Subject: Servo motor for our feeder axes, 50,000 a year

We build feeder and transfer axes for a large machine manufacturer, who reopens our prices every year. We need an AC servo motor that is ours to plan with. It is a mid-priced product: cost matters a great deal, but a motor that comes back costs us more. Please plan for 50,000 a year. Processes and suppliers are your choice.

The drive is fixed: 220 V three-phase, 4.1 A continuous and 13.4 A for three seconds, with an encoder port for 5 V and RS-485. From it we need 750 W: 2.39 N m at 3,000 rpm, 8.37 N m peak, and 6,000 rpm at the top. Position must read to 17 bits within one turn, and the axis must run smoothly at low speed. The drive does the stopping, so no holding brake.

Our machines have the usual 80 mm face: four 6.5 mm holes on a 90 mm circle, a 70 h7 spigot 3 mm high, and a 19 h6 shaft standing out 35 mm, with a 6 x 6 x 25 key and an M5 thread in its end. Belts pull with 392 N across the shaft, taken halfway along it, and 147 N may act along it either way.

Motors sit side by side at 90 mm pitch. Behind the mounting face we have 130 mm, and 60 mm from the axis to the top of any cable outlet; the leads may bend above that. The moving axis allows 3 kg a motor. Both leads end in plugs that cannot be swapped.

The motor works in dust and washing jets, to IP65, in air up to 40 °C, on a metal plate of at least 250 x 250 mm. The winding must stay within insulation class F at rated duty.

# The design

**2.39 N m out of an 80 mm square**

The face is given, so the real freedom is what happens inside 80 mm square and 130 mm of length. At 3,000 rpm, 2.39 N m is 2.39 x 314 = 750 W. The drive fixes the current, so the magnets and the winding must find the torque.

I start at the air gap. A 48 mm stator bore and a 43 mm stack ask for a shear of 2.39 / (2π x 0.02375² x 0.043) = 16 kPa at rated torque and 55 kPa at the peak. That is reasonable with NdFeB magnets. Ferrite is cheaper, but it has about a third of the flux and would need some three times the stack, about 130 mm. That is the whole length allowed, with no bearings or encoder yet.

I take twelve slots and ten poles, with one coil to a tooth. A winding spread over several slots has long end turns, and length is short. For the iron there are two choices. A one-piece stator with open slots needs a needle winder working inside the bore, and its openings make the magnets cog. A toothed star inside a separate yoke ring lets me wind each bobbin in the open and slide it on from outside, and the bore stays closed by bridges 0.5 mm thick. These leak some flux, but they saturate early. The star costs a second die, spread over 50,000 motors a year.

Each coil has 46 turns of 0.63 mm wire. A phase has 4 x 46 x 0.117 m x 0.01724 / 0.312 mm² = 1.19 ohm cold. I estimate 39 V between lines per 1,000 rpm, which gives √3 x 39 / 104.7 = 0.645 N m per ampere. Rated torque plus drag then takes about 3.8 A of the 4.1 allowed. The yoke is 3.4 mm thick at the slots' middles, where 6 mm radii fill its corners, and 3.75 mm behind the teeth, or 2.1 mm where a keyway lies behind one of them.

The rotor carries two rows of ten flat-backed magnets. Twelve slots and ten poles cog 60 times a turn, every 6°, so I set the rows 3° apart. One lamination does it: its tab for the shaft's keyway stands 1.5° off a pole, and the rear stack is turned over. The magnets are thinner at their edges for the same reason. Glue alone should not hold them at 6,000 rpm, so a 0.3 mm stainless sleeve goes over them. A row pulls on it with 0.059 kg x 628² x 0.021 m / 2π = 78 N over 6.4 mm², about 12 MPa. The gap outside it is 0.5 mm.

**A light body that holds the stator**

Iron end shields and housing would be stiffer. They would also add some 0.8 kg to a motor that I put at about 2.4 kg, and break the 3 kg limit. So the body is aluminium.

The housing is an extrusion in 6063-T6. A casting 72.5 mm long needs draft in its bore and stock to turn it away; an extrusion needs only 1 mm a side. One boring pass to 75 M7 takes the stator and both shields' registers, which keeps rotor and bore in line. The shields and the encoder cover are short and full of pockets, so they are die-cast in A380, with 1° of draft outside, 2.5° on most cores and 0.5 mm of stock on turned faces.

The housing is shrunk onto the yoke with 0.10 to 0.17 mm. Aluminium grows faster than steel, and at 100 °C the loosest fit has 0.03 mm left. A 3 mm pin in a keyway of the yoke therefore backs it up. Alone at the peak it would see 8.37 / 0.0375 = 223 N, or 32 MPa in shear.

Long tie screws through the whole body would save four screws. But then nothing is fixed until everything is in. I use eight short M4 screws, four from each end, so that the stator is firm on the front shield before the magnets go near it. The front heads sit 1.5 mm below the mounting face. Flutes in the corners let the customer's M6 heads pass.

**Bearings, belt pull and the sensor's gap**

The front bearing is a 6004, the next bore above the 19 mm shaft. The rear one is a 6202, and their middles are 73.2 mm apart. The belt's 392 N acts 31.5 mm ahead of the front bearing, which carries 392 x 104.7 / 73.2 = 561 N; the rear carries 169 N. Bending at the front bearing is 12.3 N m, or 16 MPa in 20 mm of C45. Torsion on the 15.5 mm core left by the keyway is 11 MPa at the peak.

One bearing must float. I fix the rear one, because the encoder is there, and let the front one slide against a 75 N wave washer. An inward push of 147 N plus the spring puts 222 N on the plate that clamps the rear bearing. An outward pull goes through the screw that clamps that bearing's inner ring, and so into the shield's shoulder.

For the encoder, an optical disc must be centred closely and kept clean. A two-pole magnet on the shaft's end and a sensor chip on a round board need neither in the same degree. Magnet and board are 2.3 mm apart, less the chip. The magnet's brass holder is also the screw that clamps the rear inner ring. The board sits in a moulded carrier, centred by a recess in the rear shield and clocked by pegs.

**Heat, water and two leads**

At rated duty the copper loses about 3 x 3.8² x 1.7 = 74 W hot, and I allow 30 W for iron, seal and bearings. On the customer's plate I estimate 100 °C at the case and 135 °C in the winding. Such a case burns a hand at a touch, so the axis must have a guard over its motors that still lets air through, and the motor's manual has to call for it. A blank label would warn nobody, so the one on the encoder cover carries the hot-surface sign, 21 mm high. The wound stator is potted to carry heat into the housing. Nitrile rubber is near its limit at such a case, so every seal to the outside is fluoro rubber: the shaft seal, three O-rings on the registers, and a gasket and a grommet at each lead. The cable caps' screws stand in blind holes outside the gaskets.

Neighbours stand close on both sides, so both leads leave from the top. The power cores drop through a window behind the stator to a ring-shaped connection board, which joins twelve coils without hand splices. The earth core ends on bare metal under the cap. Crimped rings, trapped in the moulded caps, take pull and twist, so the grommets only seal. The two plugs have four and nine poles.

**Tools and order of assembly**

Three laminations at 86 a motor make 4.3 million of each a year, which calls for progressive dies. Bobbins, carrier and caps are injection moulded. Bearings, seal, magnets, pins and screws are bought.

The coils go onto the star, then the yoke, the connection board, the housing and the potting. The stator is screwed to the front shield and the power lead soldered through the open rear. The rotor, with both bearings and the rear shield on it, is lowered in between centres against the magnets' pull. Encoder, cover and outlet follow, and the shaft seal goes in near the end. For service, the cover comes off by four screws, and loops in the encoder's cores let it be held clear while the plug is pulled.

**Check against the brief**

- Rated torque: not shown. About 3.8 of the 4.1 A is an estimate, and hot magnets give less; their flux has to be worked out, then the torque tested.
- Peak torque: I estimate 8.5 N m in the gap at 13.4 A, barely above 8.37 after drag, with the iron near 1.8 to 1.9 T. The hot flux must bear this out, or the stack must grow. To be tested.
- 6,000 rpm: the winding makes 6 x 39 = 234 V, so the drive must weaken the field. The customer has to say whether it can. To be tested.
- Holding brake: none, as asked.
- 17 bits, the encoder port's 5 V and RS-485, smooth running and IP65: to be tested. The plugs have no seals, so they need a dry place or sealed types.
- Mounting face: met, with four 6.5 mm holes on 90 mm and a 70 h7 spigot 3 mm high. Shaft: key and M5 thread met, but 19 h6 missed over 4.5 of its 35 mm; the spigot keeps any hub off the first 3 mm, and a shoulder 4.5 mm from the face stops it, so 30.5 of the 35 mm are usable. The shoulder has to stay, as the M5 screw could otherwise draw the hub onto the shield, so the customer's hub must be checked against it.
- Shaft loads: met by the shaft: 16 MPa of bending and 11 of torsion, each tripled for notches, equal 75 MPa, against some 250 that C45 bears in reversed bending. The plate that clamps the rear bearing and the bearings' grease life at this heat are to be worked out and tested.
- Length: met, 115.2 of 130 mm with the label. Height: met, 52.3 of 60 mm. Width: met, 80.2 mm with the label at 90 mm pitch, if the leads are laid upward and not down the side, where the model draws them.
- Mass: about 2.4 kg by estimate, within 3 kg; to be weighed. My own goal of 2.12 kg is missed.
- Class F: 135 °C against 155 °C by estimate, without the guard; under it, with hot neighbours 10 mm away, to be worked out and then tested. The four-core lead leaves no wires for a winding sensor, so protection rests on the drive's overload limit; a temperature sensor on the encoder board isn't in the model yet.
- Plugs that cannot be swapped: met, with four poles against nine. The power plug is rated at 9 A, so the three-second peak of 13.4 A needs its maker's approval and a test, or a larger plug.
- Cost: not costed; to be done before release.

**Open points**

Besides the sums and tests above, two points hold up release:

- Customer's hub: it may not fit against the shaft's shoulder. Its drawing is to be asked for; a hub that doesn't fit needs a shallow counterbore.
- Hot case: the guard is part of the axis, and the model doesn't have it. Its shape and its openings for air have to be worked out with the axis. No motor should run hot within reach.

design.py (build123d, millimetres) builds the pieces and their assembly, and ends with product, the parts list, where each made piece names the folder of its shop programs. Its other words: bodies: what moves as one, the first standing still; joins: how the copies of a body hold; joints: a tree, each at 0 in the pose drawn; cables: drawn only; order: each copy with the way it comes from, and how far; show: about six seconds of the product at work; stands: false if it is held, hung or bolted down; mounted: what a wall, door or bench holds; in_place: wound, tied or threaded where it sits; carries: the load of its use; yearly: how many are made in a year; spec: the ratings, loads, sizes and flows of such a product; drives: what moves each axis; tools: tool points with their payload; tolerances: datums, sizes and fits that matter, by piece. Part 1 of 2:

FILE: design.py
"""AC servo motor, 80 mm frame: 750 W, 220 V, 2.39 N m at 3,000 rpm, 17-bit magnetic encoder, IP65.

Round pieces are built about z, which runs toward the shaft's tip; y is up. Levels named ..._Z count from the flange face.
"""
import functools
import math

from build123d import *


# Outline of the body
FRAME = 80
FLUTE_WALL = 25.5  # from the axis to each wall of a corner flute
FLUTE_FLOOR_D = 79
FLUTE_R = 4
EDGE_R = 1.2
FRONT_L, HOUSING_L, REAR_L, COVER_L = 12.5, 72.5, 8.5, 21.5
REAR_Z = -FRONT_L - HOUSING_L
COVER_Z = REAR_Z - REAR_L
END_Z = COVER_Z - COVER_L
SCREW_CIRCLE = 84
BODY_SCREW_ANGLE = 31.5
COVER_SCREW_ANGLE = -BODY_SCREW_ANGLE
HEAD_ROOM = 4.7  # radius of the pockets round the M4 heads
M4_CLEAR, M4_CORED, M4_TAP_CORED, M3_CLEAR, M2_CLEAR = 4.5, 4.1, 3.1, 3.4, 2.4
DRAFT, CORE_DRAFT = 1, 2.5
STOCK = 0.5  # on machined faces of the castings
LEAD_IN = 0.5

# Flange and shaft end: the standard face of 80 mm servo motors, 4 holes on PCD 90, spigot 70 h7, shaft 19 h6
FLANGE_T, FLANGE_R = 8, 5
MOUNT_CIRCLE, MOUNT_HOLE, MOUNT_CORED = 90, 6.5, 5.6
SPIGOT_D, SPIGOT_H = 70, 3
NOTCH_W, NOTCH_DEPTH = 10.5, 5.5  # for the heads of the front screws
SHAFT_D, SHAFT_OUT = 19, 35
KEY_W, KEY_L, KEY_FLOOR, KEY_SETBACK = 6, 25, 6, 0.5
KEYWAY_W = KEY_W - 0.04  # the tight end of P9
TIP_THREAD, TIP_THREAD_L = 5, 15
HUB_STOP_Z = 4.5  # a square shoulder ahead of the spigot keeps the driven hub off the shield

# Registers and their O-rings
BORE = 75
REGISTER_PLAY = 0.03
REGISTER_L, REGISTER_ID = 5, 69.4
COVER_BORE, COVER_BORE_L, COVER_RING_ID = 70, 5.5, 63.6
CORD = 1.5
GROOVE_W, GROOVE_DEPTH, GROOVE_AT = 2, 1.17, 1.5
DOWEL_D, DOWEL_L, DOWEL_CIRCLE, DOWEL_ANGLE = 2, 16, 81, -23  # a spring pin through the rear shield clocks it to the housing, and the cover to it
DOWEL_ROOM, DOWEL_DEPTH = 2.5, 5

# Bearings and seal: bore, outside, width, inner ring's outside
FRONT_BEARING = (20, 42, 12, 27)  # 6004
REAR_BEARING = (15, 35, 11, 21.4)  # 6202
BEARING_FIT = 0.01  # with h5, the seats on the shaft come out as k5
SEAL_OD, SEAL_W, SEAL_Z = 35, 7, 2.5
TRACK_D, TRACK_Z = 19.9, -6.5  # the seal's track is 20 h11 at its low end, so that the bearing passes over it freely
WAVE_OD, WAVE_ID, WAVE_T, WAVE_H, WAVE_FREE = 41.6, 35, 0.5, 2, 3.2
WAVE_Z = -6
FRONT_BEARING_Z = WAVE_Z - WAVE_H - FRONT_BEARING[2]
FRONT_LIP_D, FRONT_HUB_D = 29, 47
DISH_ID, DISH_OD, DISH_Z, WEB_Z = 43, 63, -1.5, -5.5  # the front shield's web lies between the dish and the inner pocket
RIB_T, ROOT_R, FRONT_RIBS, FRONT_RIB_Z = 3, 0.5, 8, -14
RING_RELIEF = (1, 1.5)  # chamfer inside the front register, which clears the potting
LOBE_CORE_D = 4.6  # cores out the corners that have no screw

# Rear shield, from its face on the housing but for the band and its pockets
REAR_HEAD_Z = -3.5
REAR_WEB_Z, REAR_HUB_D, REAR_LIP_D = -4, 42, 29
RECESS_D, RECESS_DEPTH = 56, 1  # centres the encoder carrier
RECESS_Z = -REAR_L + RECESS_DEPTH
CLAMP_NIP = 0.2  # the rear bearing stands this proud of the recess, and may be 0.12 narrower
REAR_BEARING_Z = REAR_Z + RECESS_Z - CLAMP_NIP
BOSS_CIRCLE, BOSS_D, BOSS_THREAD_L = 43, 6.6, 8
CLAMP_ANGLE, CARRIER_ANGLE = 90, 30
PEG_CIRCLE, PEG_D, PEG_L, PEG_HOLE, PEG_DEPTH, PEG_POST = 46, 2, 1.5, 2.5, 2, 3  # the carrier's pegs clock it to the shield, and the board to it
CLAMP_T, CLAMP_OD, CLAMP_ID, CLAMP_LOBE_R = 1.5, 39, 28, 4

# Encoder cover
COVER_HEAD_Z = -17
COVER_FLOOR = 2.5
COVER_EDGE_R = 0.5
LABEL, RATING_LABEL, LABEL_T = (27, 24), (45, 28), 0.2  # the rating label lies on the far side
SIGN_R, SIGN_DEPTH = 7, 0.05  # of the circle that fits in the warning sign's triangle; the print is drawn sunk

# Housing
RAW_BORE = 73  # as extruded
LAND_D, LAND_L, LAND_RAMP = 73.6, 3.5, 2  # the stator's shoulder; the boring bar ramps out again behind it
SEAM = 0.3
BODY_THREAD_L = 14
CAP_THREAD_L, CAP_THREAD_SPARE = 2.8, 0.6
WINDOW_Z, WINDOW = -74.5, (12, 5)  # for the power cores
STATOR_PIN_D, STATOR_PIN_L, STATOR_PIN_FIT, STATOR_PIN_Z = 3, 4, 0.02, -58  # keys the yoke, under the power cap's gasket
EARTH_SIDE, EARTH_Z = -7.2, -67.5  # the earth screw stands under the power cap, on a spot that is masked from the paint

# Stator: a toothed star in a yoke ring, 12 slots
SHEET, SHEETS = 0.5, 86  # bonded by their baking varnish; each stack is held to half a sheet
STACK = SHEET * SHEETS
STACK_Z = -66
SLOTS = 12
STATOR_ID, SHRINK_FIT = 48, 0.1  # with bore and yoke in their bands 0.10 to 0.17, of which 0.03 are left at 100 C
TOOTH_W, SHOE_AT, YOKE_AT, TIP_D, TIP_FIT, NOTCH_PLAY = 6, 25, 33.2, 67.6, 0.04, 0.1
YOKE_CORNER_R = 6  # fills the yoke's corners between the bobbins, where the back iron is thinnest
YOKE_KEYWAY, YOKE_KEYWAY_R = (STATOR_PIN_D + 0.1, 1.6), 0.5  # behind the top tooth, whose flux parts to either side of it
BRIDGE_T, BRIDGE_W = 0.5, 3.6
BOBBIN_PLAY, BOBBIN_END_PLAY, YOKE_PLAY = 0.1, 0.6, 0.15  # across the tooth, along the stack, and to the yoke
BOBBIN_L = YOKE_AT - SHOE_AT - YOKE_PLAY
BOBBIN_WALL, BOBBIN_CROWN, BOBBIN_DRAFT = 0.95, 0.15, 0.5
FORMER_WALL, FORMER_R, BOBBIN_MOUTH_R = 0.85, 0.8, 0.3
INNER_CHEEK, OUTER_CHEEK, CHEEK_CORNER, CHEEK_LEAD = (13.2, STACK + 9), (16.8, STACK + 12), 3, (0.25, 1)
POST, STANDOFF = (2.5, 8.4, 5.5), (2, 1)
PIN_D, PIN_KNURL, PIN_L, PIN_IN, PIN_AT, PIN_PITCH = 1, 1.09, 7, 3, 8.4, 5.2
WIRE_D, ENAMELLED_D = 0.63, 0.68  # the copper, and the most over its enamel
TURNS, COIL_BUILD = 46, (2.75, 4.4)  # laid in ordered layers; depth of the winding at the shoe and at the yoke; 1.2 ohm a phase, cold
BOARD_T = 1.6
RING_BOARD_OD, RING_BOARD_ID, RING_BOARD_HOLE = 71.5, 50, 1.3
RING_BOARD_Z = STACK_Z + STACK / 2 - OUTER_CHEEK[1] / 2 - STANDOFF[1]
FIRST_COIL = 60
PHASE_PAD_R, PHASE_PAD_LEAD, PHASE_PAD_HOLE = 32, 12, 1.3
PHASE_COILS = {"U": 0, "V": 3, "W": 4}  # the coil at which each phase begins
POTTING_FRONT = ((STATOR_ID / 2, -16.5), (34.2, -16.5), (35.2, -18.3), (BORE / 2, -18.3))

# Rotor: two rows of ten magnets, half a cogging period apart
POLES, SKEW = 10, 3
AIR_GAP, SLEEVE_T, SLEEVE_LEAD = 0.5, 0.3, (0.15, 0.6)
ROTOR_D = STATOR_ID - 2 * AIR_GAP
MAGNET_T, MAGNET_EDGE, MAGNET_W, MAGNET_CHAMFER = 3.5, 2.5, 11.8, 0.3  # ground to 0.05 in thickness and width
MAGNET_L = STACK / 2 - 0.3  # so that the longest magnets go onto the shortest stack
MAGNET_GLUE, SLEEVE_GLUE = 0.05, 0.1  # glue lines under a magnet and over its crown
CORE_FLATS = ROTOR_D - 2 * (SLEEVE_T + SLEEVE_GLUE + MAGNET_T + MAGNET_GLUE)  # one flat for each magnet
CORE_D, CORE_HOLE_D, CORE_HOLE_CIRCLE = 42, 3.5, 28  # the flats are sunk into this round, whose ribs place the magnets; holes lighten the core
CORE_SEAT_D, CORE_FIT, COLLAR_D, SHAFT_NECK_D = 22, 0.05, 25, 19.5
CORE_KEYWAY_W, CORE_KEYWAY_FLOOR, CORE_TAB_PLAY = 3, 10, 0.05
POLE_ANGLE = 90 + SKEW / 2  # from the tab at the top; the rear stack is turned over, which gives the skew
BALANCE_T, BALANCE_PLAY, DIE_ROLL = 1.5, 0.1, 0.3
SHAFT_END_Z = REAR_BEARING_Z + 0.5  # short of the bearing's face, so that the magnet holder clamps its inner ring
END_BORE, END_BORE_L, END_CENTRE, END_THREAD, END_THREAD_L = 8, 5, 9.5, 6, 15.5

# Encoder
SENSOR_MAGNET = (10, 2.5)
HOLDER_FLATS, HOLDER_CHAMFER, HOLDER_FLANGE, HOLDER_NOSE_D, HOLDER_L = 19, 20, 4, 13, 9  # a hexagon for a 19 mm socket
HOLDER_POCKET, HOLDER_SEAT = SENSOR_MAGNET[0] + 0.05, HOLDER_L - SENSOR_MAGNET[1]
PILOT_D, PILOT_L, RELIEF_D, RELIEF_W, STUD_L = END_BORE - 0.02, 4.5, 4.6, 1.5, 14
ENCODER_BOARD_D, ENCODER_BOARD_Z = 52, -104
CARRIER_H = REAR_Z + RECESS_Z - ENCODER_BOARD_Z
CARRIER_WALL, CARRIER_RIM, CARRIER_DECK, CARRIER_HOLE, PILLAR_D = 1.8, 1.2, 8.3, 16, 7
CARRIER_PLAY, BOARD_PLAY, GATE_FLAT = 0.2, 0.3, 0.6  # the board is centred on the magnet before its screws are tightened
SOCKET, SOCKET_AT = (8.25, 4.05, 4.25), 16  # JST GH, 4 poles, side entry
SOCKET_PLUG, SOCKET_DEPTH, PLUG_GRIP, SOCKET_PITCH = (5, 5.7, 3), 3, 0.06, 1.25
LOOP_R, LOOP_BEND, LOOP_ANGLE = 26.5, 3.2, 45  # the signal cores' service loops: middle radius, bend, and where they turn back

# Cable caps: x along the shaft, z up from the seat
BASE_H, CAP_HEAD_Z, CAP_HEAD_ROOM = 4.4, 2.8, 4.4
GASKET_T, GASKET_ROOM, GASKET_WEB, SQUEEZE, COLLAR_L, COLLAR_T = 1, 0.8, 3, 0.2, 2.4, 0.7
CAP_Z, CAP_H, CAP_SCREWS = -66, 12.3, (18, 22.6)
CAP_REAR, CAP_FRONT, CAP_W, CAP_TAIL_W, CAP_CORNER = -14.3, 12.5, 29.2, 13, 3.6
HOOD_REAR, HOOD_W, HOOD_TOP_W, CHEEK_W, HOOD_LEAN, SCALLOP_D = -12.9, 17.6, 15.6, 25.6, 1.2, 5
CAP_ROOM = ((-10.2, 9.5, 12.8), (-4.8, 3.5, 20.8))  # from, to and width of the cavity's two arms
CAP_GASKET = ((-13.2, 11.5, 18.4), (-7, 6.5, 26.8))  # the same for the gasket
CAP_WALL = 1.8
POWER_D, POWER_AXIS, NOSE_D, NOSE_L, NECK_D, GROMMET_LIP = 6.5, 6.5, 9.4, 2.2, 8, (1, 11.2, 10.3)
POWER_RING, POWER_RING_X, RING_PLAY = (7.5, 6, 3.5), 2.8, 0.2  # crimped on the jacket: across flats, bore and length
CAP_RIBS, RIB_FOOT, POWER_JACKET_X = (1.2, 1.5, 1.3), 4.3, 1.4  # ribs behind the ring, ahead of it and round its flats
OUTLET_Z, OUTLET_H, OUTLET_SCREWS = -103.7, 8.3, (10.6, 16.6)
OUTLET_BASE, OUTLET_HOOD, OUTLET_LEAN = (17.4, 22), (12.4, 15), 15
SIGNAL_D, SIGNAL_HOLE = 5.5, 5.8
PLUG_WAY, JACKET_IN, OUTLET_THREAD_L = 7, 7, 3.9  # the board's plug passes through the cover
BUSH_D, BUSH_H, BUSH_TAPER = 9, 3.2, 5
SIGNAL_RING = (6.6, 5, 3)  # crimped on the jacket: across flats, bore and length
POWER_PLUG, SIGNAL_PLUG, PLUG_PITCH, PLUG_L = 2, 3, 4.14, 24  # poles to a side


def level(z):
    return Plane.XY.offset(z)


def polar(r, angle):
    return r * math.cos(math.radians(angle)), r * math.sin(math.radians(angle))


def lean(depth, angle):
    return depth * math.tan(math.radians(angle))


def section(points):
    """A half section of (radius, z) points, to revolve about z."""
    with BuildSketch(Plane.XZ) as half:
        with BuildLine():
            Polyline(*points, close=True)
        make_face()
    return half.sketch


def fluted(z):
    """The body's outline: a square with a flute at each corner for the mounting screws."""
    with BuildSketch(level(z)) as outline:
        Rectangle(FRAME, 2 * FLUTE_WALL)
        Rectangle(2 * FLUTE_WALL, FRAME)
        Circle(FLUTE_FLOOR_D / 2)
        fillet([v for v in outline.vertices() if math.hypot(v.X, v.Y) > FRAME / 2], EDGE_R)
        fillet([v for v in outline.vertices() if math.hypot(v.X, v.Y) < FRAME / 2], FLUTE_R)
    return outline.sketch


def head_pockets(z, angle):
    """Four pockets for screw heads, open to the side and to the flute."""
    x, y = polar(SCREW_CIRCLE / 2, angle)
    with BuildSketch(level(z)) as pockets:
        with PolarLocations(0, 4):
            with Locations((x + HEAD_ROOM, y + math.copysign(HEAD_ROOM, y))):
                RectangleRounded(4 * HEAD_ROOM, 4 * HEAD_ROOM, HEAD_ROOM)
    return pockets.sketch


def rounds(z, circle, count, angle, d):
    """Circles of diameter d, evenly spaced on a pitch circle."""
    with BuildSketch(level(z)) as circles:
        with PolarLocations(circle / 2, count, angle):
            Circle(d / 2)
    return circles.sketch


def rims(part, *places):
    """The part's circular edges at these (diameter, level)."""
    return [e for e in part.edges().filter_by(GeomType.CIRCLE) if any(abs(e.radius - d / 2) + abs(e.arc_center.Z - z) < 0.01 for d, z in places)]


def register_cut(face, way, d):
    """What the lathe takes off round a register with its O-ring groove; way is the side on which it stands."""
    r, out = (d - REGISTER_PLAY) / 2, FRAME
    steps = [(out, 0), (r, 0), (r, GROOVE_AT), (r - GROOVE_DEPTH, GROOVE_AT), (r - GROOVE_DEPTH, GROOVE_AT + GROOVE_W), (r, GROOVE_AT + GROOVE_W),
             (r, REGISTER_L - LEAD_IN), (r - LEAD_IN, REGISTER_L), (out, REGISTER_L)]
    return section([(radius, face + way * h) for radius, h in steps])


def tapped(z, circle, count, angle, d, pitch, depth, way, spare=None):
    """Blind tapped holes from level z: the thread, and the core drill deeper by spare, or by two pitches."""
    core, drilled = (d - pitch) / 2, depth + (spare or 2 * pitch)
    steps = [(0, 0), (d / 2, 0), (d / 2, depth), (core, depth), (core, drilled), (0, drilled + lean(core, 20))]
    with BuildPart() as hole:
        revolve(section([(r, z + way * h) for r, h in steps]), Axis.Z)
    return [Pos(*polar(circle / 2, angle + k * 360 / count)) * hole.part for k in range(count)]


# ---------------------------------------------------------------- Body

def front_pocket():
    """The ribbed hollow round the front bearing's hub."""
    hub_end, ring_end = FRONT_BEARING_Z, -FRONT_L - REGISTER_L
    hub, ring, slant = FRONT_HUB_D / 2, REGISTER_ID / 2, lean(WEB_Z - hub_end, CORE_DRAFT)
    with BuildPart() as pocket:
        revolve(section([(hub, hub_end), (hub + slant, WEB_Z), (ring - slant, WEB_Z), (ring, ring_end + RING_RELIEF[1]),
                         (ring + RING_RELIEF[0], ring_end), (ring + RING_RELIEF[0], hub_end)]), Axis.Z)
        with BuildSketch(level(WEB_Z + STOCK)):
            with PolarLocations((hub + ring) / 2, FRONT_RIBS):
                Rectangle(ring - hub + RIB_T, RIB_T)
        extrude(amount=FRONT_RIB_Z - WEB_Z, taper=CORE_DRAFT, mode=Mode.SUBTRACT)
        fillet([e for e in pocket.edges() if e.bounding_box().min.Z > ring_end + ROOT_R], ROOT_R)
    return pocket.part


@functools.cache
def front_casting():
    """The front shield as it leaves the die, which parts at the back of the flange."""
    top, hub_end = SPIGOT_H + STOCK, FRONT_BEARING_Z
    x, y = polar(SCREW_CIRCLE / 2, BODY_SCREW_ANGLE)
    with BuildPart() as casting:
        with BuildSketch(level(-FLANGE_T)):
            RectangleRounded(FRAME, FRAME, FLANGE_R)
        extrude(amount=FLANGE_T + STOCK, taper=DRAFT)
        extrude(fluted(-FLANGE_T), amount=-(FRONT_L - FLANGE_T + STOCK), taper=DRAFT)
        fillet([e for e in casting.edges().filter_by_position(Axis.Z, -FLANGE_T - ROOT_R, ROOT_R - FLANGE_T) if e.center().length < MOUNT_CIRCLE / 2], ROOT_R)
        extrude(rounds(STOCK, 0, 1, 0, SPIGOT_D + 2 * STOCK), amount=SPIGOT_H, taper=CORE_DRAFT)
        extrude(rounds(-FRONT_L - STOCK, 0, 1, 0, BORE + 2 * STOCK), amount=-(REGISTER_L - STOCK), taper=CORE_DRAFT)
        extrude(rounds(WEB_Z, 0, 1, 0, FRONT_HUB_D + 2 * RIB_T), amount=hub_end - WEB_Z)  # the pocket trims it to the hub
        add(front_pocket(), mode=Mode.SUBTRACT)
        # dish in the spigot
        dish = section([(DISH_ID / 2, top), (DISH_ID / 2 + 1, DISH_Z), (DISH_OD / 2 - 1, DISH_Z), (DISH_OD / 2, top)])
        revolve(dish.face().fillet_2d(1.5, dish.vertices().group_by(Axis.Z)[0]), Axis.Z, mode=Mode.SUBTRACT)
        # cored seats of seal and bearing
        seal, seat, lip = (SEAL_OD - STOCK) / 2, (FRONT_BEARING[1] - STOCK) / 2, FRONT_LIP_D / 2 - STOCK
        seal_floor, seat_floor = SEAL_Z - SEAL_W + STOCK, WAVE_Z - STOCK
        seal_foot, seat_foot = seal - lean(top - seal_floor, CORE_DRAFT), seat - lean(seat_floor - hub_end, CORE_DRAFT)
        revolve(section([(0, top), (seal, top), (seal_foot, seal_floor), (lip, seal_floor), (lip + STOCK / 2, seat_floor), (seat_foot, seat_floor), (seat, hub_end), (0, hub_end)]),
                Axis.Z, mode=Mode.SUBTRACT)
        fillet(rims(casting, (SPIGOT_D + 2 * STOCK, STOCK), (BORE + 2 * STOCK, -FRONT_L - STOCK), (2 * seal_foot, seal_floor), (2 * seat_foot, seat_floor)), ROOT_R)
        with BuildSketch(level(STOCK)):
            with PolarLocations(0, 4):
                with Locations((x + NOTCH_W / 2, y)):
                    SlotOverall(2 * NOTCH_W, NOTCH_W)
        extrude(amount=-NOTCH_DEPTH - STOCK, taper=CORE_DRAFT, mode=Mode.SUBTRACT)
        extrude(rounds(STOCK, MOUNT_CIRCLE, 4, 45, MOUNT_CORED + STOCK), amount=-FLANGE_T - STOCK, taper=CORE_DRAFT, mode=Mode.SUBTRACT)
        extrude(rounds(-FRONT_L - STOCK, SCREW_CIRCLE, 4, BODY_SCREW_ANGLE, M4_CORED), amount=FRONT_L + STOCK - NOTCH_DEPTH, taper=CORE_DRAFT, mode=Mode.SUBTRACT)
        extrude(rounds(-FRONT_L - STOCK, SCREW_CIRCLE, 4, COVER_SCREW_ANGLE, LOBE_CORE_D), amount=FRONT_L - SPIGOT_H, taper=CORE_DRAFT, mode=Mode.SUBTRACT)
    return casting.part


def make_front_shield():
    spigot, seal, seat, lip, top = SPIGOT_D / 2, SEAL_OD / 2, FRONT_BEARING[1] / 2, FRONT_LIP_D / 2, SPIGOT_H + STOCK
    with BuildPart() as shield:
        add(front_casting())
        revolve(section([(FRAME, 0), (spigot, 0), (spigot, SPIGOT_H - LEAD_IN), (spigot - LEAD_IN, SPIGOT_H), (0, SPIGOT_H), (0, top), (FRAME, top)]), Axis.Z, mode=Mode.SUBTRACT)
        revolve(register_cut(-FRONT_L, -1, BORE), Axis.Z, mode=Mode.SUBTRACT)
        revolve(section([(0, SPIGOT_H), (seal + LEAD_IN, SPIGOT_H), (seal, SPIGOT_H - 2 * LEAD_IN), (seal, SEAL_Z - SEAL_W), (lip, SEAL_Z - SEAL_W), (lip, WAVE_Z), (seat, WAVE_Z),
                         (seat, FRONT_BEARING_Z + LEAD_IN), (seat + LEAD_IN, FRONT_BEARING_Z), (0, FRONT_BEARING_Z)]), Axis.Z, mode=Mode.SUBTRACT)
        extrude(rounds(0, MOUNT_CIRCLE, 4, 45, MOUNT_HOLE), amount=-FLANGE_T, mode=Mode.SUBTRACT)
        extrude(rounds(0, SCREW_CIRCLE, 4, BODY_SCREW_ANGLE, M4_CLEAR), amount=-FRONT_L, mode=Mode.SUBTRACT)
    return shield.part


def bore_profile():
    """The housing's bore from the front seat to the rear one, as (radius, z) from the flange face."""
    return [(BORE / 2, STACK_Z), (LAND_D / 2, STACK_Z), (LAND_D / 2, STACK_Z - LAND_L), (BORE / 2, STACK_Z - LAND_L - LAND_RAMP)]


def on_top(x, z):
    """A place on the housing's top, with its z out of that face; z is given from the flange face."""
    return Pos(x, FRAME / 2, z - REAR_Z) * Rot(-90, 0, 0)


def make_housing():
    """From its rear end."""
    bore = BORE / 2
    with BuildPart() as housing:
        extrude(fluted(0), amount=HOUSING_L)
        chamfer(housing.edges().group_by(Axis.Z)[0] + housing.edges().group_by(Axis.Z)[-1], SEAM)
        revolve(section([(0, HOUSING_L), (bore + LEAD_IN, HOUSING_L), (bore, HOUSING_L - LEAD_IN), *[(r, z - REAR_Z) for r, z in bore_profile()],
                         (bore, LEAD_IN), (bore + LEAD_IN, 0), (0, 0)]), Axis.Z, mode=Mode.SUBTRACT)
        add(tapped(0, SCREW_CIRCLE, 4, BODY_SCREW_ANGLE, 4, 0.7, BODY_THREAD_L, 1), mode=Mode.SUBTRACT)
        add(tapped(HOUSING_L, SCREW_CIRCLE, 4, BODY_SCREW_ANGLE, 4, 0.7, BODY_THREAD_L, -1), mode=Mode.SUBTRACT)
        extrude(rounds(0, DOWEL_CIRCLE, 1, DOWEL_ANGLE, DOWEL_ROOM), amount=DOWEL_DEPTH, mode=Mode.SUBTRACT)
        # Window, key pin and earth thread go through the wall, inside the cap's gasket
        with BuildSketch(on_top(0, WINDOW_Z)):
            SlotOverall(*WINDOW)
        extrude(amount=-FRAME / 4, mode=Mode.SUBTRACT)
        with Locations(on_top(0, STATOR_PIN_Z)):
            Cylinder((STATOR_PIN_D - STATOR_PIN_FIT) / 2, FRAME / 4, mode=Mode.SUBTRACT)
        with Locations(on_top(EARTH_SIDE, EARTH_Z)):
            Cylinder(3 / 2, FRAME / 4, mode=Mode.SUBTRACT)
        # The cap's screws lie outside the gasket, so their holes are blind
        with Locations(on_top(0, CAP_Z)):
            with GridLocations(CAP_SCREWS[1], CAP_SCREWS[0], 2, 2):
                add(tapped(0, 0, 1, 0, 2, 0.4, CAP_THREAD_L, -1, CAP_THREAD_SPARE), mode=Mode.SUBTRACT)
    return housing.part


def rear_pocket():
    """The hollow round the rear bearing's hub, with the screws' bosses and their ribs."""
    hub, ring, foot = REAR_HUB_D / 2, REGISTER_ID / 2, REAR_WEB_Z - STOCK
    slant = lean(REGISTER_L - REAR_WEB_Z, CORE_DRAFT)
    with BuildPart() as pocket:
        revolve(section([(hub, REGISTER_L), (hub + slant, REAR_WEB_Z), (ring - slant, REAR_WEB_Z), (ring, REGISTER_L)]), Axis.Z)
        extrude(rounds(foot, BOSS_CIRCLE, 6, CARRIER_ANGLE, BOSS_D + 2 * slant), amount=REGISTER_L + STOCK - foot, taper=CORE_DRAFT, mode=Mode.SUBTRACT)
        with BuildSketch(level(foot)):
            with PolarLocations((BOSS_CIRCLE / 2 + ring) / 2 + 1, 6, CARRIER_ANGLE):
                Rectangle(ring - BOSS_CIRCLE / 2, RIB_T)
        extrude(amount=-foot, taper=CORE_DRAFT, mode=Mode.SUBTRACT)
        fillet([e for e in pocket.edges() if e.bounding_box().min.Z < ROOT_R], ROOT_R)
    return pocket.part


@functools.cache
def rear_casting():
    """The rear shield as it leaves the die, from its face on the housing, where the die parts."""
    back, ring_end = -REAR_L - STOCK, -REAR_L - REGISTER_L
    with BuildPart() as casting:
        extrude(fluted(STOCK), amount=back - STOCK, taper=DRAFT)
        extrude(rounds(STOCK, 0, 1, 0, BORE + 2 * STOCK), amount=REGISTER_L - STOCK, taper=CORE_DRAFT)
        extrude(rounds(back, 0, 1, 0, COVER_BORE + 2 * STOCK), amount=ring_end - back, taper=CORE_DRAFT)
        add(rear_pocket(), mode=Mode.SUBTRACT)
        # cored bearing seat, and the hollow inside the cover's register
        seat, lip, ring = (REAR_BEARING[1] - STOCK) / 2, REAR_LIP_D / 2 - STOCK, COVER_RING_ID / 2
        floor, recess = REAR_BEARING_Z - REAR_Z + REAR_BEARING[2] - STOCK, RECESS_Z - STOCK
        seat_foot = seat - lean(floor - recess, CORE_DRAFT)
        revolve(section([(0, REGISTER_L), (lip, REGISTER_L), (lip + STOCK / 2, floor), (seat_foot, floor), (seat, recess), (RECESS_D / 2 - STOCK, recess),
                         (RECESS_D / 2 - STOCK / 2, -REAR_L), (ring - STOCK, -REAR_L), (ring, ring_end), (0, ring_end)]), Axis.Z, mode=Mode.SUBTRACT)
        fillet(rims(casting, (BORE + 2 * STOCK, STOCK), (COVER_BORE + 2 * STOCK, back), (2 * seat_foot, floor), (COVER_RING_ID - 2 * STOCK, -REAR_L)), ROOT_R)
        extrude(head_pockets(back, BODY_SCREW_ANGLE), amount=REAR_HEAD_Z - back, taper=CORE_DRAFT, mode=Mode.SUBTRACT)
        extrude(rounds(STOCK, SCREW_CIRCLE, 4, BODY_SCREW_ANGLE, M4_CORED), amount=REAR_HEAD_Z - STOCK, taper=CORE_DRAFT, mode=Mode.SUBTRACT)
        for face in (STOCK, back):
            extrude(rounds(face, SCREW_CIRCLE, 4, COVER_SCREW_ANGLE, M4_TAP_CORED), amount=-REAR_L / 2 - face, taper=CORE_DRAFT, mode=Mode.SUBTRACT)
    return casting.part


def make_rear_shield():
    seat, lip, floor = REAR_BEARING[1] / 2, REAR_LIP_D / 2, REAR_BEARING_Z - REAR_Z + REAR_BEARING[2]
    with BuildPart() as shield:
        add(rear_casting())
        revolve(register_cut(0, 1, BORE), Axis.Z, mode=Mode.SUBTRACT)
        revolve(register_cut(-REAR_L, -1, COVER_BORE), Axis.Z, mode=Mode.SUBTRACT)
        revolve(section([(0, REGISTER_L), (lip, REGISTER_L), (lip, floor), (seat, floor), (seat, RECESS_Z + LEAD_IN), (seat + LEAD_IN, RECESS_Z), (RECESS_D / 2, RECESS_Z),
                         (RECESS_D / 2, -REAR_L + SEAM), (RECESS_D / 2 + SEAM, -REAR_L), (0, -REAR_L)]), Axis.Z, mode=Mode.SUBTRACT)
        extrude(rounds(0, SCREW_CIRCLE, 4, BODY_SCREW_ANGLE, M4_CLEAR), amount=-REAR_L, mode=Mode.SUBTRACT)
        extrude(rounds(0, SCREW_CIRCLE, 4, COVER_SCREW_ANGLE, 4), amount=-REAR_L, mode=Mode.SUBTRACT)
        add(tapped(RECESS_Z, BOSS_CIRCLE, 6, CARRIER_ANGLE, 3, 0.5, BOSS_THREAD_L, 1), mode=Mode.SUBTRACT)
        extrude(rounds(0, DOWEL_CIRCLE, 1, DOWEL_ANGLE, DOWEL_D), amount=-REAR_L, mode=Mode.SUBTRACT)
        extrude(rounds(RECESS_Z, PEG_CIRCLE, 1, 0, PEG_HOLE), amount=PEG_DEPTH, mode=Mode.SUBTRACT)
    return shield.part


# The outlet sits on the cover's drafted top: x along the shaft, z out of that face
OUTLET_SEAT = Pos(0, FRAME / 2 - lean(STOCK + COVER_Z - OUTLET_Z, DRAFT), OUTLET_Z - COVER_Z) * Rot(-DRAFT, 0, 0) * Plane((0, 0, 0), x_dir=(0, 0, 1), z_dir=(0, 1, 0)).location


@functools.cache
def cover_casting():
    """The encoder cover as it leaves the die, from its rim."""
    mouth, floor = (COVER_BORE - STOCK) / 2, -COVER_L + COVER_FLOOR
    with BuildPart() as casting:
        extrude(fluted(STOCK), amount=-COVER_L - STOCK, taper=DRAFT)
        fillet(casting.edges().group_by(Axis.Z)[0], COVER_EDGE_R)
        room = section([(0, STOCK), (mouth, STOCK), (mouth - lean(STOCK - floor, CORE_DRAFT), floor), (0, floor)])
        revolve(room.face().fillet_2d(1.5, [room.vertices().group_by(Axis.Z)[0].sort_by(Axis.X)[-1]]), Axis.Z, mode=Mode.SUBTRACT)
        extrude(head_pockets(-COVER_L, COVER_SCREW_ANGLE), amount=COVER_L + COVER_HEAD_Z, taper=CORE_DRAFT, mode=Mode.SUBTRACT)
        extrude(rounds(STOCK, SCREW_CIRCLE, 4, COVER_SCREW_ANGLE, M4_CORED), amount=COVER_HEAD_Z - STOCK, taper=CORE_DRAFT * 0.6, mode=Mode.SUBTRACT)
        extrude(rounds(STOCK, SCREW_CIRCLE - 2, 4, BODY_SCREW_ANGLE, LOBE_CORE_D), amount=-3 * LOBE_CORE_D, taper=CORE_DRAFT * 0.6, mode=Mode.SUBTRACT)
    return casting.part


def make_encoder_cover():
    bore = COVER_BORE / 2
    with BuildPart() as cover:
        add(cover_casting())
        revolve(section([(0, STOCK), (FRAME, STOCK), (FRAME, 0), (bore + LEAD_IN, 0), (bore, -LEAD_IN), (bore, -COVER_BORE_L), (0, -COVER_BORE_L)]), Axis.Z, mode=Mode.SUBTRACT)
        extrude(rounds(0, SCREW_CIRCLE, 4, COVER_SCREW_ANGLE, M4_CLEAR), amount=-COVER_L, mode=Mode.SUBTRACT)
        extrude(rounds(0, DOWEL_CIRCLE, 1, DOWEL_ANGLE, DOWEL_ROOM), amount=-DOWEL_DEPTH, mode=Mode.SUBTRACT)
        with Locations(OUTLET_SEAT):
            Cylinder(PLUG_WAY / 2, FRAME / 4, mode=Mode.SUBTRACT)
            with GridLocations(*OUTLET_SCREWS, 2, 2):
                add(tapped(0, 0, 1, 0, 2, 0.4, OUTLET_THREAD_L, -1), mode=Mode.SUBTRACT)
    return cover.part


def make_label(size):
    """Polyester film, before its print; the rating label's is left off."""
    with BuildPart() as label:
        with BuildSketch():
            RectangleRounded(*size, 0.5)
        extrude(amount=LABEL_T)
    return label.part


def make_warning_label():
    """The hot-surface sign, ISO 7010 W017, in black on yellow: three waves over a bar, in a triangle."""
    wave = [(0.5 * math.sin(math.radians(45 * k)), 0.625 * k - 2.5) for k in range(9)]
    with BuildPart() as label:
        add(make_label(LABEL))
        with BuildSketch(level(LABEL_T)):
            with Locations((0, -SIGN_R / 2)):
                for r, mode in ((SIGN_R, Mode.ADD), (0.8 * SIGN_R, Mode.SUBTRACT)):
                    Polygon(*[polar(2 * r, angle) for angle in (90, 210, 330)], align=None, mode=mode)
            with Locations((0, -SIGN_R / 2 - 3.8)):
                Rectangle(11, 1)
            with Locations(*[(x, -SIGN_R / 2) for x in (-3, 0, 3)]):
                Polygon(*[(x + 0.45, y) for x, y in wave], *[(x - 0.45, y) for x, y in reversed(wave)], align=None)
        extrude(amount=-SIGN_DEPTH, mode=Mode.SUBTRACT)
    return label.part


def make_rating_label():
    return make_label(RATING_LABEL)


# ---------------------------------------------------------------- Cable caps

def arch(x, d, bottom):
    """An arch round the power lead, across the shaft."""
    with BuildSketch(Plane.YZ.offset(x)) as outline:
        with Locations((0, POWER_AXIS)):
            Circle(d / 2)
        with BuildLine():
            foot = d / 2 + lean(POWER_AXIS - bottom, 3)
            Polyline((-d / 2, POWER_AXIS), (-foot, bottom), (foot, bottom), (d / 2, POWER_AXIS), close=True)
        make_face()
    return outline.sketch


def gasket_outline(more):
    """The cross-shaped gasket of the power cap, grown by more."""
    with BuildSketch() as outline:
        for start, end, width in CAP_GASKET:
            with Locations(((start + end) / 2, 0)):
                RectangleRounded(end - start + 2 * more, width + 2 * more, GASKET_WEB)
    return outline.sketch


def ring_seat(x):
    """Room for the power lead's crimp ring: the top half of its hexagon, open downward."""
    flat = (POWER_RING[0] + RING_PLAY) / 2
    corner = flat / math.cos(math.radians(30))
    half = [(corner + lean(POWER_AXIS, DRAFT), 0), (corner, POWER_AXIS), (corner / 2, POWER_AXIS + flat)]
    with BuildSketch(Plane.YZ.offset(x)) as outline:
        Polygon(*half, *[(-y, z) for y, z in reversed(half)], align=None)
    return outline.sketch


def cap_ribs():
    """The lead's anchorage: one rib takes its push, and a stepped one its pull and twist."""
    (rear, front, step), ceiling = CAP_RIBS, CAP_H - CAP_WALL
    start, end = POWER_RING_X - RING_PLAY / 2, POWER_RING_X + POWER_RING[2] + RING_PLAY / 2
    with BuildPart() as ribs:
        for low, high in ((start - rear, start), (end - step, end + front)):
            with BuildSketch(level(ceiling + STOCK)):
                with Locations(((low + high) / 2, 0)):
                    Rectangle(high - low, CAP_ROOM[0][2] + 1)
            extrude(amount=RIB_FOOT - ceiling - STOCK, taper=DRAFT / 2)
        extrude(arch(0, POWER_D + RING_PLAY, 0), amount=CAP_FRONT, dir=(1, 0, 0), mode=Mode.SUBTRACT)
        extrude(ring_seat(start), amount=end - start, dir=(1, 0, 0), mode=Mode.SUBTRACT)
    return ribs.part


def make_power_cap():
    (start, end, width), (side_start, side_end, side_width) = CAP_ROOM
    rise, ceiling = CAP_H - BASE_H, CAP_H - CAP_WALL
    with BuildPart() as cap:
        with BuildSketch() as base:
            half = [(CAP_FRONT, CAP_W / 2), (CAP_REAR + CAP_CORNER, CAP_W / 2), (CAP_REAR, CAP_TAIL_W / 2)]
            Polygon(*half, *[(x, -y) for x, y in reversed(half)], align=None)
            fillet(base.vertices().group_by(Axis.X)[0], 10)
            fillet([v for v in base.vertices() if abs(v.Y) > CAP_W / 2 - 0.1], 1)
        extrude(amount=BASE_H, taper=DRAFT)
        # hood, with a sloping cheek on each side
        front = CAP_FRONT - lean(BASE_H, DRAFT)
        for z, rear, nose, wide in ((BASE_H, HOOD_REAR, front, HOOD_W), (CAP_H, HOOD_REAR + HOOD_LEAN, front - lean(rise, DRAFT), HOOD_TOP_W)):
            with BuildSketch(level(z)) as hood:
                with Locations(((rear + nose) / 2, 0)):
                    Rectangle(nose - rear, wide)
                fillet(hood.vertices().group_by(Axis.X)[0], 2)
        loft(ruled=True)
        fillet([e for e in cap.edges().group_by(Axis.Z)[-1] if e.center().X < CAP_FRONT - 1], 1)
        for z, nose, wide in ((BASE_H, front, CHEEK_W), (CAP_H - 1, front - lean(rise - 1, DRAFT), HOOD_TOP_W)):
            with BuildSketch(level(z)):
                with Locations(((nose - CAP_SCREWS[0] / 2) / 2, 0)):
                    Rectangle(nose + CAP_SCREWS[0] / 2, wide)
        loft(ruled=True)
        with BuildSketch(level(CAP_H)):
            with GridLocations(*CAP_SCREWS, 2, 2):
                Circle(SCALLOP_D / 2 + lean(rise, CORE_DRAFT))
        extrude(amount=-rise, taper=CORE_DRAFT, mode=Mode.SUBTRACT)
        with Locations((0, 0, BASE_H)):
            with GridLocations(*CAP_SCREWS, 2, 2):
                CounterBoreHole(M2_CLEAR / 2, CAP_HEAD_ROOM / 2, BASE_H - CAP_HEAD_Z, BASE_H)
        # gasket recess, cavity and the slot for the grommet
        extrude(gasket_outline(0.1), amount=GASKET_ROOM, mode=Mode.SUBTRACT)
        with BuildSketch():
            with Locations(((start + end) / 2, 0)):
                RectangleRounded(end - start, width, 1)
        extrude(amount=ceiling, taper=DRAFT, mode=Mode.SUBTRACT)
        for z, shrink, wide in ((0, 0, side_width), (BASE_H, 0.2, side_width - 0.2), (ceiling - 1, 0.4, width + 1)):
            with BuildSketch(level(z)):
                with Locations(((side_start + side_end) / 2, 0)):
                    RectangleRounded(side_end - side_start - shrink, wide, 1)
        loft(ruled=True, mode=Mode.SUBTRACT)
        extrude(arch(end - 1, NECK_D - SQUEEZE, 0), amount=CAP_FRONT, dir=(1, 0, 0), mode=Mode.SUBTRACT)
        add(cap_ribs())
    return cap.part


def window_outline(z, less):
    """The housing's window under the power cap, smaller all round by less."""
    with BuildSketch(level(z)) as outline:
        with Locations((WINDOW_Z - CAP_Z, 0)):
            SlotOverall(WINDOW[0] - 2 * less, WINDOW[1] - 2 * less, rotation=90)
    return outline.sketch


def lug_outline(z, less):
    """The gasket's opening round the earth lug, smaller all round by less."""
    outer, inner = EARTH_SIDE - LOCK_OD / 2 - SQUEEZE, EARTH_SIDE + LUG_REACH + LUG_BARREL / 2 + SQUEEZE
    with BuildSketch(level(z)) as outline:
        with Locations((EARTH_Z - CAP_Z, (outer + inner) / 2)):
            RectangleRounded(LOCK_OD + 2 * (SQUEEZE - less), inner - outer - 2 * less, 1)
    return outline.sketch


def make_power_gasket():
    """Its collar lines the housing's window, so that the cores can't chafe, and its pad presses the lead's crimp ring into the cap's seat."""
    with BuildPart() as gasket:
        extrude(gasket_outline(0), amount=GASKET_T)
        extrude(window_outline(0, 0), amount=-COLLAR_L, taper=DRAFT)
        extrude(window_outline(GASKET_T, COLLAR_T), amount=-GASKET_T - COLLAR_L, taper=DRAFT, mode=Mode.SUBTRACT)
        extrude(lug_outline(0, 0), amount=GASKET_T, mode=Mode.SUBTRACT)
        with BuildSketch(level(GASKET_T)):
            with Locations((POWER_RING_X + POWER_RING[2] / 2, 0)):
                Rectangle(POWER_RING[2], POWER_RING[0] * 2 / 3)
        extrude(amount=POWER_AXIS - POWER_RING[0] / 2 + SQUEEZE + RING_PLAY / 2 - GASKET_T, taper=DRAFT)
    return gasket.part


def make_power_grommet():
    """Drawn unsqueezed: the cap's slot presses it onto the lead. It only seals; the crimp ring holds the lead."""
    inside, (lip, lip_w, lip_h) = CAP_ROOM[0][1] - 0.2, GROMMET_LIP
    with BuildPart() as grommet:
        extrude(arch(CAP_FRONT, NOSE_D, 0), amount=NOSE_L, dir=(1, 0, 0))
        extrude(arch(CAP_FRONT - 0.9, NECK_D + SQUEEZE, 0), amount=0.9, dir=(1, 0, 0))
        extrude(arch(inside, NECK_D + SQUEEZE, GASKET_ROOM), amount=CAP_FRONT - inside, dir=(1, 0, 0))
        with Locations((inside, 0, GASKET_ROOM)):  # lip behind the cap's wall
            Box(lip, lip_w, lip_h + SQUEEZE - GASKET_ROOM, align=(Align.MAX, Align.CENTER, Align.MIN))
        with BuildSketch(Plane.YZ):
            with Locations((0, POWER_AXIS)):
                Circle(POWER_D / 2)
        extrude(amount=CAP_FRONT + NOSE_L, mode=Mode.SUBTRACT)
    return grommet.part


def make_encoder_outlet():
    rise = OUTLET_H - BASE_H
    with BuildPart() as outlet:
        with BuildSketch():
            RectangleRounded(*OUTLET_BASE, 1.5)
        extrude(amount=BASE_H, taper=DRAFT)
        fillet(outlet.edges().group_by(Axis.Z)[-1], 0.3)
        with BuildSketch(level(BASE_H)):
            Rectangle(*OUTLET_HOOD)
        extrude(amount=rise, taper=OUTLET_LEAN)
        fillet(outlet.edges().group_by(Axis.Z)[-1], 0.5)
        with BuildSketch(level(OUTLET_H)):
            with GridLocations(*OUTLET_SCREWS, 2, 2):
                Circle(SCALLOP_D / 2 + lean(rise, CORE_DRAFT))
        extrude(amount=-rise, taper=CORE_DRAFT, mode=Mode.SUBTRACT)
        with Locations((0, 0, BASE_H)):
            with GridLocations(*OUTLET_SCREWS, 2, 2):
                CounterBoreHole(M2_CLEAR / 2, CAP_HEAD_ROOM / 2, BASE_H - CAP_HEAD_Z, BASE_H)
        # gasket recess, the cone that squeezes the grommet, and the hexagon that holds the lead's crimp ring
        recess, cone, top = SIGNAL_HOLE / 2 + GASKET_WEB + 0.6, BUSH_D / 2 - SQUEEZE, GASKET_ROOM + BUSH_H
        revolve(section([(0, 0), (recess, 0), (recess, GASKET_ROOM), (cone, GASKET_ROOM), (cone - lean(BUSH_H, BUSH_TAPER), top), (SIGNAL_HOLE / 2, top),
                         (SIGNAL_HOLE / 2, OUTLET_H), (0, OUTLET_H)]), Axis.Z, mode=Mode.SUBTRACT)
        with BuildSketch(level(top)):
            RegularPolygon((SIGNAL_RING[0] + RING_PLAY) / 2, 6, major_radius=False)
        extrude(amount=SIGNAL_RING[2], taper=DRAFT / 2, mode=Mode.SUBTRACT)
    return outlet.part


def make_encoder_gasket():
    with BuildPart() as gasket:
        with BuildSketch():
            Circle(SIGNAL_HOLE / 2 + GASKET_WEB + 0.5)
            Circle(SIGNAL_HOLE / 2, mode=Mode.SUBTRACT)
        extrude(amount=GASKET_T)
    return gasket.part


def make_encoder_grommet():
    """Drawn unsqueezed: the outlet's cone presses it onto the lead."""
    with BuildPart() as grommet:
        revolve(section([(SIGNAL_D / 2, 0), (BUSH_D / 2, 0), (BUSH_D / 2 - lean(BUSH_H, BUSH_TAPER), BUSH_H), (SIGNAL_D / 2, BUSH_H)]), Axis.Z)
    return grommet.part


# ---------------------------------------------------------------- Stator

def star_outline():
    with BuildSketch() as star:
        RegularPolygon(SHOE_AT, SLOTS, major_radius=False, rotation=180 / SLOTS)
        with PolarLocations((SHOE_AT + TIP_D / 2) / 2, SLOTS):
            Rectangle(TIP_D / 2 - SHOE_AT + 1, TOOTH_W)
        Circle((TIP_D + TIP_FIT) / 2, mode=Mode.INTERSECT)
        with PolarLocations(STATOR_ID / 2 + BRIDGE_T + BRIDGE_W / 2, SLOTS, 180 / SLOTS):  # thin bridges saturate, and so let little flux by
            Rectangle(BRIDGE_W, BRIDGE_W, mode=Mode.SUBTRACT)
        Circle(STATOR_ID / 2, mode=Mode.SUBTRACT)
    return star.sketch


def yoke_outline(play=NOTCH_PLAY):
    """The teeth are tight on the notches' floors, and free between their flanks."""
    with BuildSketch() as window:
        RegularPolygon(YOKE_AT, SLOTS, major_radius=False, rotation=180 / SLOTS)
        fillet(window.vertices(), YOKE_CORNER_R)
        with BuildSketch(mode=Mode.ADD):
            with PolarLocations(TIP_D / 2, SLOTS):
                Rectangle(TOOTH_W, TOOTH_W + play)
            Circle(TIP_D / 2, mode=Mode.INTERSECT)
    with BuildSketch() as yoke:
        Circle((BORE + SHRINK_FIT) / 2)
        add(window.sketch, mode=Mode.SUBTRACT)
        with Locations((0, BORE / 2)):
            RectangleRounded(YOKE_KEYWAY[0], 2 * YOKE_KEYWAY[1], YOKE_KEYWAY_R, mode=Mode.SUBTRACT)
    return yoke.sketch


def make_star_lamination():
    with BuildPart() as lamination:
        extrude(star_outline(), amount=SHEET)
    return lamination.part


def make_yoke_lamination():
    with BuildPart() as lamination:
        extrude(yoke_outline(), amount=SHEET)
    return lamination.part


BOBBIN_MOUTH = [size + 2 * lean(BOBBIN_L, BOBBIN_DRAFT) for size in (TOOTH_W + BOBBIN_PLAY, STACK + BOBBIN_END_PLAY)]
FORMER = [size + 2 * FORMER_WALL for size in BOBBIN_MOUTH]


def former_outline(x):
    """What the wire is wound on; its ends are crowned."""
    w, h = FORMER[0] / 2, FORMER[1] / 2
    with BuildSketch(Plane.YZ.offset(x)) as outline:
        Polygon((w, -h), (w, h), (0, h + BOBBIN_CROWN), (-w, h), (-w, -h), (0, -h - BOBBIN_CROWN), align=None)
        fillet([v for v in outline.vertices() if abs(v.X) > 1], FORMER_R)
    return outline.sketch


def cheek_corners():
    """The two corners that the outer cheek loses at its front end."""
    with BuildSketch(Plane.YZ.offset(BOBBIN_L - 2 * BOBBIN_WALL)) as corners:
        with Locations(*[(side * OUTER_CHEEK[0] / 2, OUTER_CHEEK[1] / 2) for side in (-1, 1)]):
            RegularPolygon(CHEEK_CORNER, 4)
    return corners.sketch

def bobbin_body():
    """The bobbin before its window and pin holes: x runs out along the tooth from its shoe."""
    back = -OUTER_CHEEK[1] / 2
    with BuildPart() as body:
        extrude(former_outline(BOBBIN_WALL / 2), amount=BOBBIN_L - BOBBIN_WALL, dir=(1, 0, 0))
        for x, (width, height) in ((BOBBIN_WALL / 2, INNER_CHEEK), (BOBBIN_L - BOBBIN_WALL / 2, OUTER_CHEEK)):
            with BuildSketch(Plane.XZ):
                with Locations((x, 0)):
                    Rectangle(BOBBIN_WALL, height)
            extrude(amount=width / 2, both=True, taper=BOBBIN_DRAFT)
        extrude(cheek_corners(), amount=3 * BOBBIN_WALL, mode=Mode.SUBTRACT)
        with BuildSketch(Plane.XZ):  # lead-in for the yoke
            with Locations((BOBBIN_L, -back)):
                Polygon((-CHEEK_LEAD[0], 0), (0, -CHEEK_LEAD[1]), (0, 0), align=None)
        extrude(amount=OUTER_CHEEK[0], both=True, mode=Mode.SUBTRACT)
        with BuildSketch(Plane.XZ):  # post for the two pins
            with Locations((BOBBIN_L - BOBBIN_WALL, back)):
                Rectangle(POST[0], POST[2], align=Align.MIN)
        extrude(amount=POST[1] / 2, both=True, taper=BOBBIN_DRAFT)
        with Locations((PIN_AT, 0, back + 0.5)):  # seat of the connection board
            Box(STANDOFF[0], STANDOFF[0], STANDOFF[1] + 0.5, align=(Align.CENTER, Align.CENTER, Align.MAX))
    return body.part


def bobbin_window():
    with BuildPart() as window:
        with BuildSketch(Plane.YZ):
            RectangleRounded(*BOBBIN_MOUTH, BOBBIN_MOUTH_R)
        extrude(amount=BOBBIN_L, taper=BOBBIN_DRAFT)
    return window.part


def make_bobbin():
    with BuildPart() as bobbin:
        add(bobbin_body())
        add(bobbin_window(), mode=Mode.SUBTRACT)
        with BuildSketch(level(-OUTER_CHEEK[1] / 2)):
            with Locations((PIN_AT, -PIN_PITCH / 2), (PIN_AT, PIN_PITCH / 2)):
                Circle(PIN_D / 2)
        extrude(amount=PIN_IN, mode=Mode.SUBTRACT)
    return bobbin.part


def winding_body():
    """The room that a coil's turns take."""
    with BuildPart() as body:
        for x, build in zip((BOBBIN_WALL, BOBBIN_L - BOBBIN_WALL), COIL_BUILD):
            with BuildSketch(Plane.YZ.offset(x)):
                RectangleRounded(FORMER[0] + 2 * build, FORMER[1] + 2 * (BOBBIN_CROWN + build), build + FORMER_R)
        loft(ruled=True)
    return body.part


def coil_tails():
    """Both ends of the wire run over the cheek and are wrapped round the pins."""
    back = -OUTER_CHEEK[1] / 2 - 0.1
    with BuildPart() as tails:
        with Locations((PIN_AT, -PIN_PITCH / 2, back), (PIN_AT, PIN_PITCH / 2, back)):
            Cylinder(PIN_D / 2 + WIRE_D, WIRE_D, align=(Align.CENTER, Align.CENTER, Align.MAX))
            Box(4 * WIRE_D, WIRE_D, WIRE_D, align=(Align.MAX, Align.CENTER, Align.MAX))
            with Locations((-3 * WIRE_D, 0, 0)):
                Box(WIRE_D, WIRE_D, 2 * WIRE_D, align=(Align.MAX, Align.CENTER, Align.MIN))
    return tails.part


def make_coil():
    with BuildPart() as coil:
        add(winding_body())
        add(coil_tails())
        extrude(former_outline(0), amount=BOBBIN_L, dir=(1, 0, 0), mode=Mode.SUBTRACT)
        with Locations((PIN_AT, -PIN_PITCH / 2), (PIN_AT, PIN_PITCH / 2)):
            Cylinder(PIN_D / 2, 2 * OUTER_CHEEK[1], mode=Mode.SUBTRACT)
    return coil.part


def make_terminal_pin():
    with BuildPart() as pin:
        Cylinder(PIN_D / 2, PIN_L, align=(Align.CENTER, Align.CENTER, Align.MAX))
        Cylinder(PIN_KNURL / 2, PIN_IN, align=(Align.CENTER, Align.CENTER, Align.MAX))  # knurled foot
    return pin.part


COIL_PLACES = [Rot(0, 0, k * 360 / SLOTS) * Pos(SHOE_AT, 0, STACK_Z + STACK / 2) for k in range(SLOTS)]


def coil_pin(coil, side):
    """Where a coil's start (-1) or end (1) passes through the connection board."""
    r, off = math.hypot(SHOE_AT + PIN_AT, PIN_PITCH / 2), math.degrees(math.atan2(PIN_PITCH / 2, SHOE_AT + PIN_AT))
    return r, FIRST_COIL + coil * 360 / SLOTS + side * off


def phase_pad(phase):
    return PHASE_PAD_R, FIRST_COIL + PHASE_COILS[phase] * 360 / SLOTS - PHASE_PAD_LEAD


def make_connection_board():
    with BuildPart() as board:
        with BuildSketch():
            Circle(RING_BOARD_OD / 2)
            Circle(RING_BOARD_ID / 2, mode=Mode.SUBTRACT)
            with Locations(*[polar(*coil_pin(coil, side)) for coil in range(SLOTS) for side in (-1, 1)]):
                Circle(RING_BOARD_HOLE / 2, mode=Mode.SUBTRACT)
            with Locations(*[polar(*phase_pad(phase)) for phase in PHASE_COILS]):
                Circle(PHASE_PAD_HOLE / 2, mode=Mode.SUBTRACT)
        extrude(amount=BOARD_T)
    return board.part


def make_potting():
    """Epoxy that fills the slots and the yoke's keyway and covers the end turns, cast round a mandrel of the stator's bore."""
    end = RING_BOARD_Z + STANDOFF[1] + 0.2
    with BuildPart() as potting:
        revolve(section([*POTTING_FRONT, *bore_profile(), (BORE / 2, end), (STATOR_ID / 2, end)]), Axis.Z)
        with Locations((0, 0, STACK_Z)):
            add(extrude(star_outline(), amount=STACK, mode=Mode.PRIVATE), mode=Mode.SUBTRACT)
            add(extrude(yoke_outline(0), amount=STACK, mode=Mode.PRIVATE), mode=Mode.SUBTRACT)
        with Locations(*COIL_PLACES):
            add(wound_room(), mode=Mode.SUBTRACT)
        with Locations((0, BORE / 2, STATOR_PIN_Z)):
            Box(2 * STATOR_PIN_D, 2 * YOKE_KEYWAY[1] + SHEET, STATOR_PIN_D, mode=Mode.SUBTRACT)
        with Locations((EARTH_SIDE, FRAME / 2, EARTH_Z)):  # left by the plug that keeps the resin out of the earth thread
            Cylinder(2.5 / 2, 2 * EARTH_SCREW_L, rotation=(90, 0, 0), mode=Mode.SUBTRACT)
    return potting.part


def wound_room():
    """A wound bobbin as one block, with its play to the yoke."""
    with BuildPart() as room:
        for x, thickness, (width, height) in ((0, BOBBIN_WALL, INNER_CHEEK), (BOBBIN_L - BOBBIN_WALL, BOBBIN_WALL + YOKE_PLAY, OUTER_CHEEK)):
            with Locations((x, 0, 0)):
                Box(thickness, width, height, align=(Align.MIN, Align.CENTER, Align.CENTER))
        extrude(cheek_corners(), amount=3 * BOBBIN_WALL, mode=Mode.SUBTRACT)
        add(winding_body())
        with Locations((BOBBIN_L - BOBBIN_WALL + POST[0], 0, -OUTER_CHEEK[1] / 2)):
            Box(POST[0], POST[1], POST[2], align=(Align.MAX, Align.CENTER, Align.MIN))
            Box(POST[0] + 2 * WIRE_D + 0.2, POST[1], 2 * WIRE_D, align=(Align.MAX, Align.CENTER, Align.MIN))
    return room.part


# ---------------------------------------------------------------- Rotor

def shaft_steps():
    """Diameter, front end and rear end of each length of the shaft."""
    collar_end, seat_end = STACK_Z + STACK + BALANCE_T, STACK_Z - BALANCE_T - 1
    shoulder = REAR_BEARING_Z + REAR_BEARING[2]
    return [(SHAFT_D, SHAFT_OUT, HUB_STOP_Z), (TRACK_D, HUB_STOP_Z, TRACK_Z), (FRONT_BEARING[0] + BEARING_FIT, TRACK_Z - LEAD_IN, FRONT_BEARING_Z),
            (COLLAR_D, FRONT_BEARING_Z, collar_end), (CORE_SEAT_D + CORE_FIT, collar_end, seat_end), (SHAFT_NECK_D, seat_end, shoulder),
            (REAR_BEARING[0] + BEARING_FIT, shoulder, SHAFT_END_Z)]


CORE_KEYWAY_Z = STACK_Z + STACK - 0.1  # the middle of its round end


def make_shaft():
    """From the flange face."""
    steps = *_, (core_d, _, core_end), _, (rear_d, _, _) = shaft_steps()
    with BuildPart() as shaft:
        revolve(section([(0, SHAFT_OUT), *[(d / 2, z) for d, front, rear in steps for z in (front, rear)], (0, SHAFT_END_Z)]), Axis.Z)
        chamfer(rims(shaft, (SHAFT_D, SHAFT_OUT), (core_d, core_end), (rear_d, SHAFT_END_Z)), LEAD_IN)
        with BuildSketch(Plane.XZ.offset(-CORE_KEYWAY_FLOOR)):  # for the rotor sheets' tabs
            SlotCenterPoint((0, core_end), (0, CORE_KEYWAY_Z), CORE_KEYWAY_W)
        extrude(amount=-CORE_KEYWAY_W, mode=Mode.SUBTRACT)
        with BuildSketch(Plane.XZ.offset(-KEY_FLOOR)):
            with Locations((0, SHAFT_OUT - KEY_SETBACK)):
                SlotOverall(2 * KEY_L, KEYWAY_W, rotation=90)
        extrude(amount=-KEY_W, mode=Mode.SUBTRACT)
        add(tapped(SHAFT_OUT, 0, 1, 0, TIP_THREAD, 0.8, TIP_THREAD_L, -1), mode=Mode.SUBTRACT)
        add(tapped(SHAFT_END_Z, 0, 1, 0, END_THREAD, 1, END_THREAD_L, 1), mode=Mode.SUBTRACT)
        extrude(rounds(SHAFT_END_Z, 0, 1, 0, END_BORE), amount=END_BORE_L, mode=Mode.SUBTRACT)
        for z, way, d in ((SHAFT_OUT, -1, TIP_THREAD + 2), (SHAFT_END_Z, 1, END_CENTRE)):  # 60 degree centres
            revolve(section([(0, z), (d / 2, z), (0, z + way * lean(d / 2, 60))]), Axis.Z, mode=Mode.SUBTRACT)
    return shaft.part


def make_key():
    """Parallel key with one round end, tight between the keyway's flanks; from its square end."""
    with BuildPart() as key:
        with BuildSketch(Plane.XZ):
            with Locations((0, -KEY_L + KEY_W / 2)):
                Circle(KEY_W / 2)
            Rectangle(KEY_W, KEY_L - KEY_W / 2, align=(Align.CENTER, Align.MAX))
        extrude(amount=-KEY_W)
        chamfer(key.edges().group_by(Axis.Y)[-1], 0.3)
    return key.part


def rotor_outline():
    with BuildSketch() as core:
        Circle(CORE_D / 2)
        with PolarLocations(CORE_FLATS / 2, POLES, POLE_ANGLE):
            Rectangle(MAGNET_T, MAGNET_W + 2 * MAGNET_GLUE, align=(Align.MIN, Align.CENTER), mode=Mode.SUBTRACT)
        with PolarLocations(CORE_HOLE_CIRCLE / 2, POLES, POLE_ANGLE):
            Circle(CORE_HOLE_D / 2, mode=Mode.SUBTRACT)
        Circle(CORE_SEAT_D / 2, mode=Mode.SUBTRACT)
        with Locations((0, CORE_KEYWAY_FLOOR + 2 * CORE_TAB_PLAY)):  # tab for the shaft's keyway
            RectangleRounded(CORE_KEYWAY_W - CORE_TAB_PLAY, 1.5, SHEET / 2, align=(Align.CENTER, Align.MIN))
    return core.sketch


def make_rotor_lamination():
    with BuildPart() as lamination:
        extrude(rotor_outline(), amount=SHEET)
    return lamination.part


def make_rotor_magnet():
    """Flat behind and arched in front, thinner at the edges against cogging; the chamfers lead the sleeve on."""
    x, y = CORE_FLATS / 2 + MAGNET_GLUE, MAGNET_W / 2
    with BuildPart() as magnet:
        with BuildSketch():
            with BuildLine():
                Polyline((x + MAGNET_EDGE, -y), (x, -y), (x, y), (x + MAGNET_EDGE, y))
                ThreePointArc((x + MAGNET_EDGE, y), (x + MAGNET_T, 0), (x + MAGNET_EDGE, -y))
            make_face()
        extrude(amount=MAGNET_L / 2, both=True)
        chamfer(magnet.edges().filter_by(GeomType.CIRCLE), MAGNET_CHAMFER)
    return magnet.part
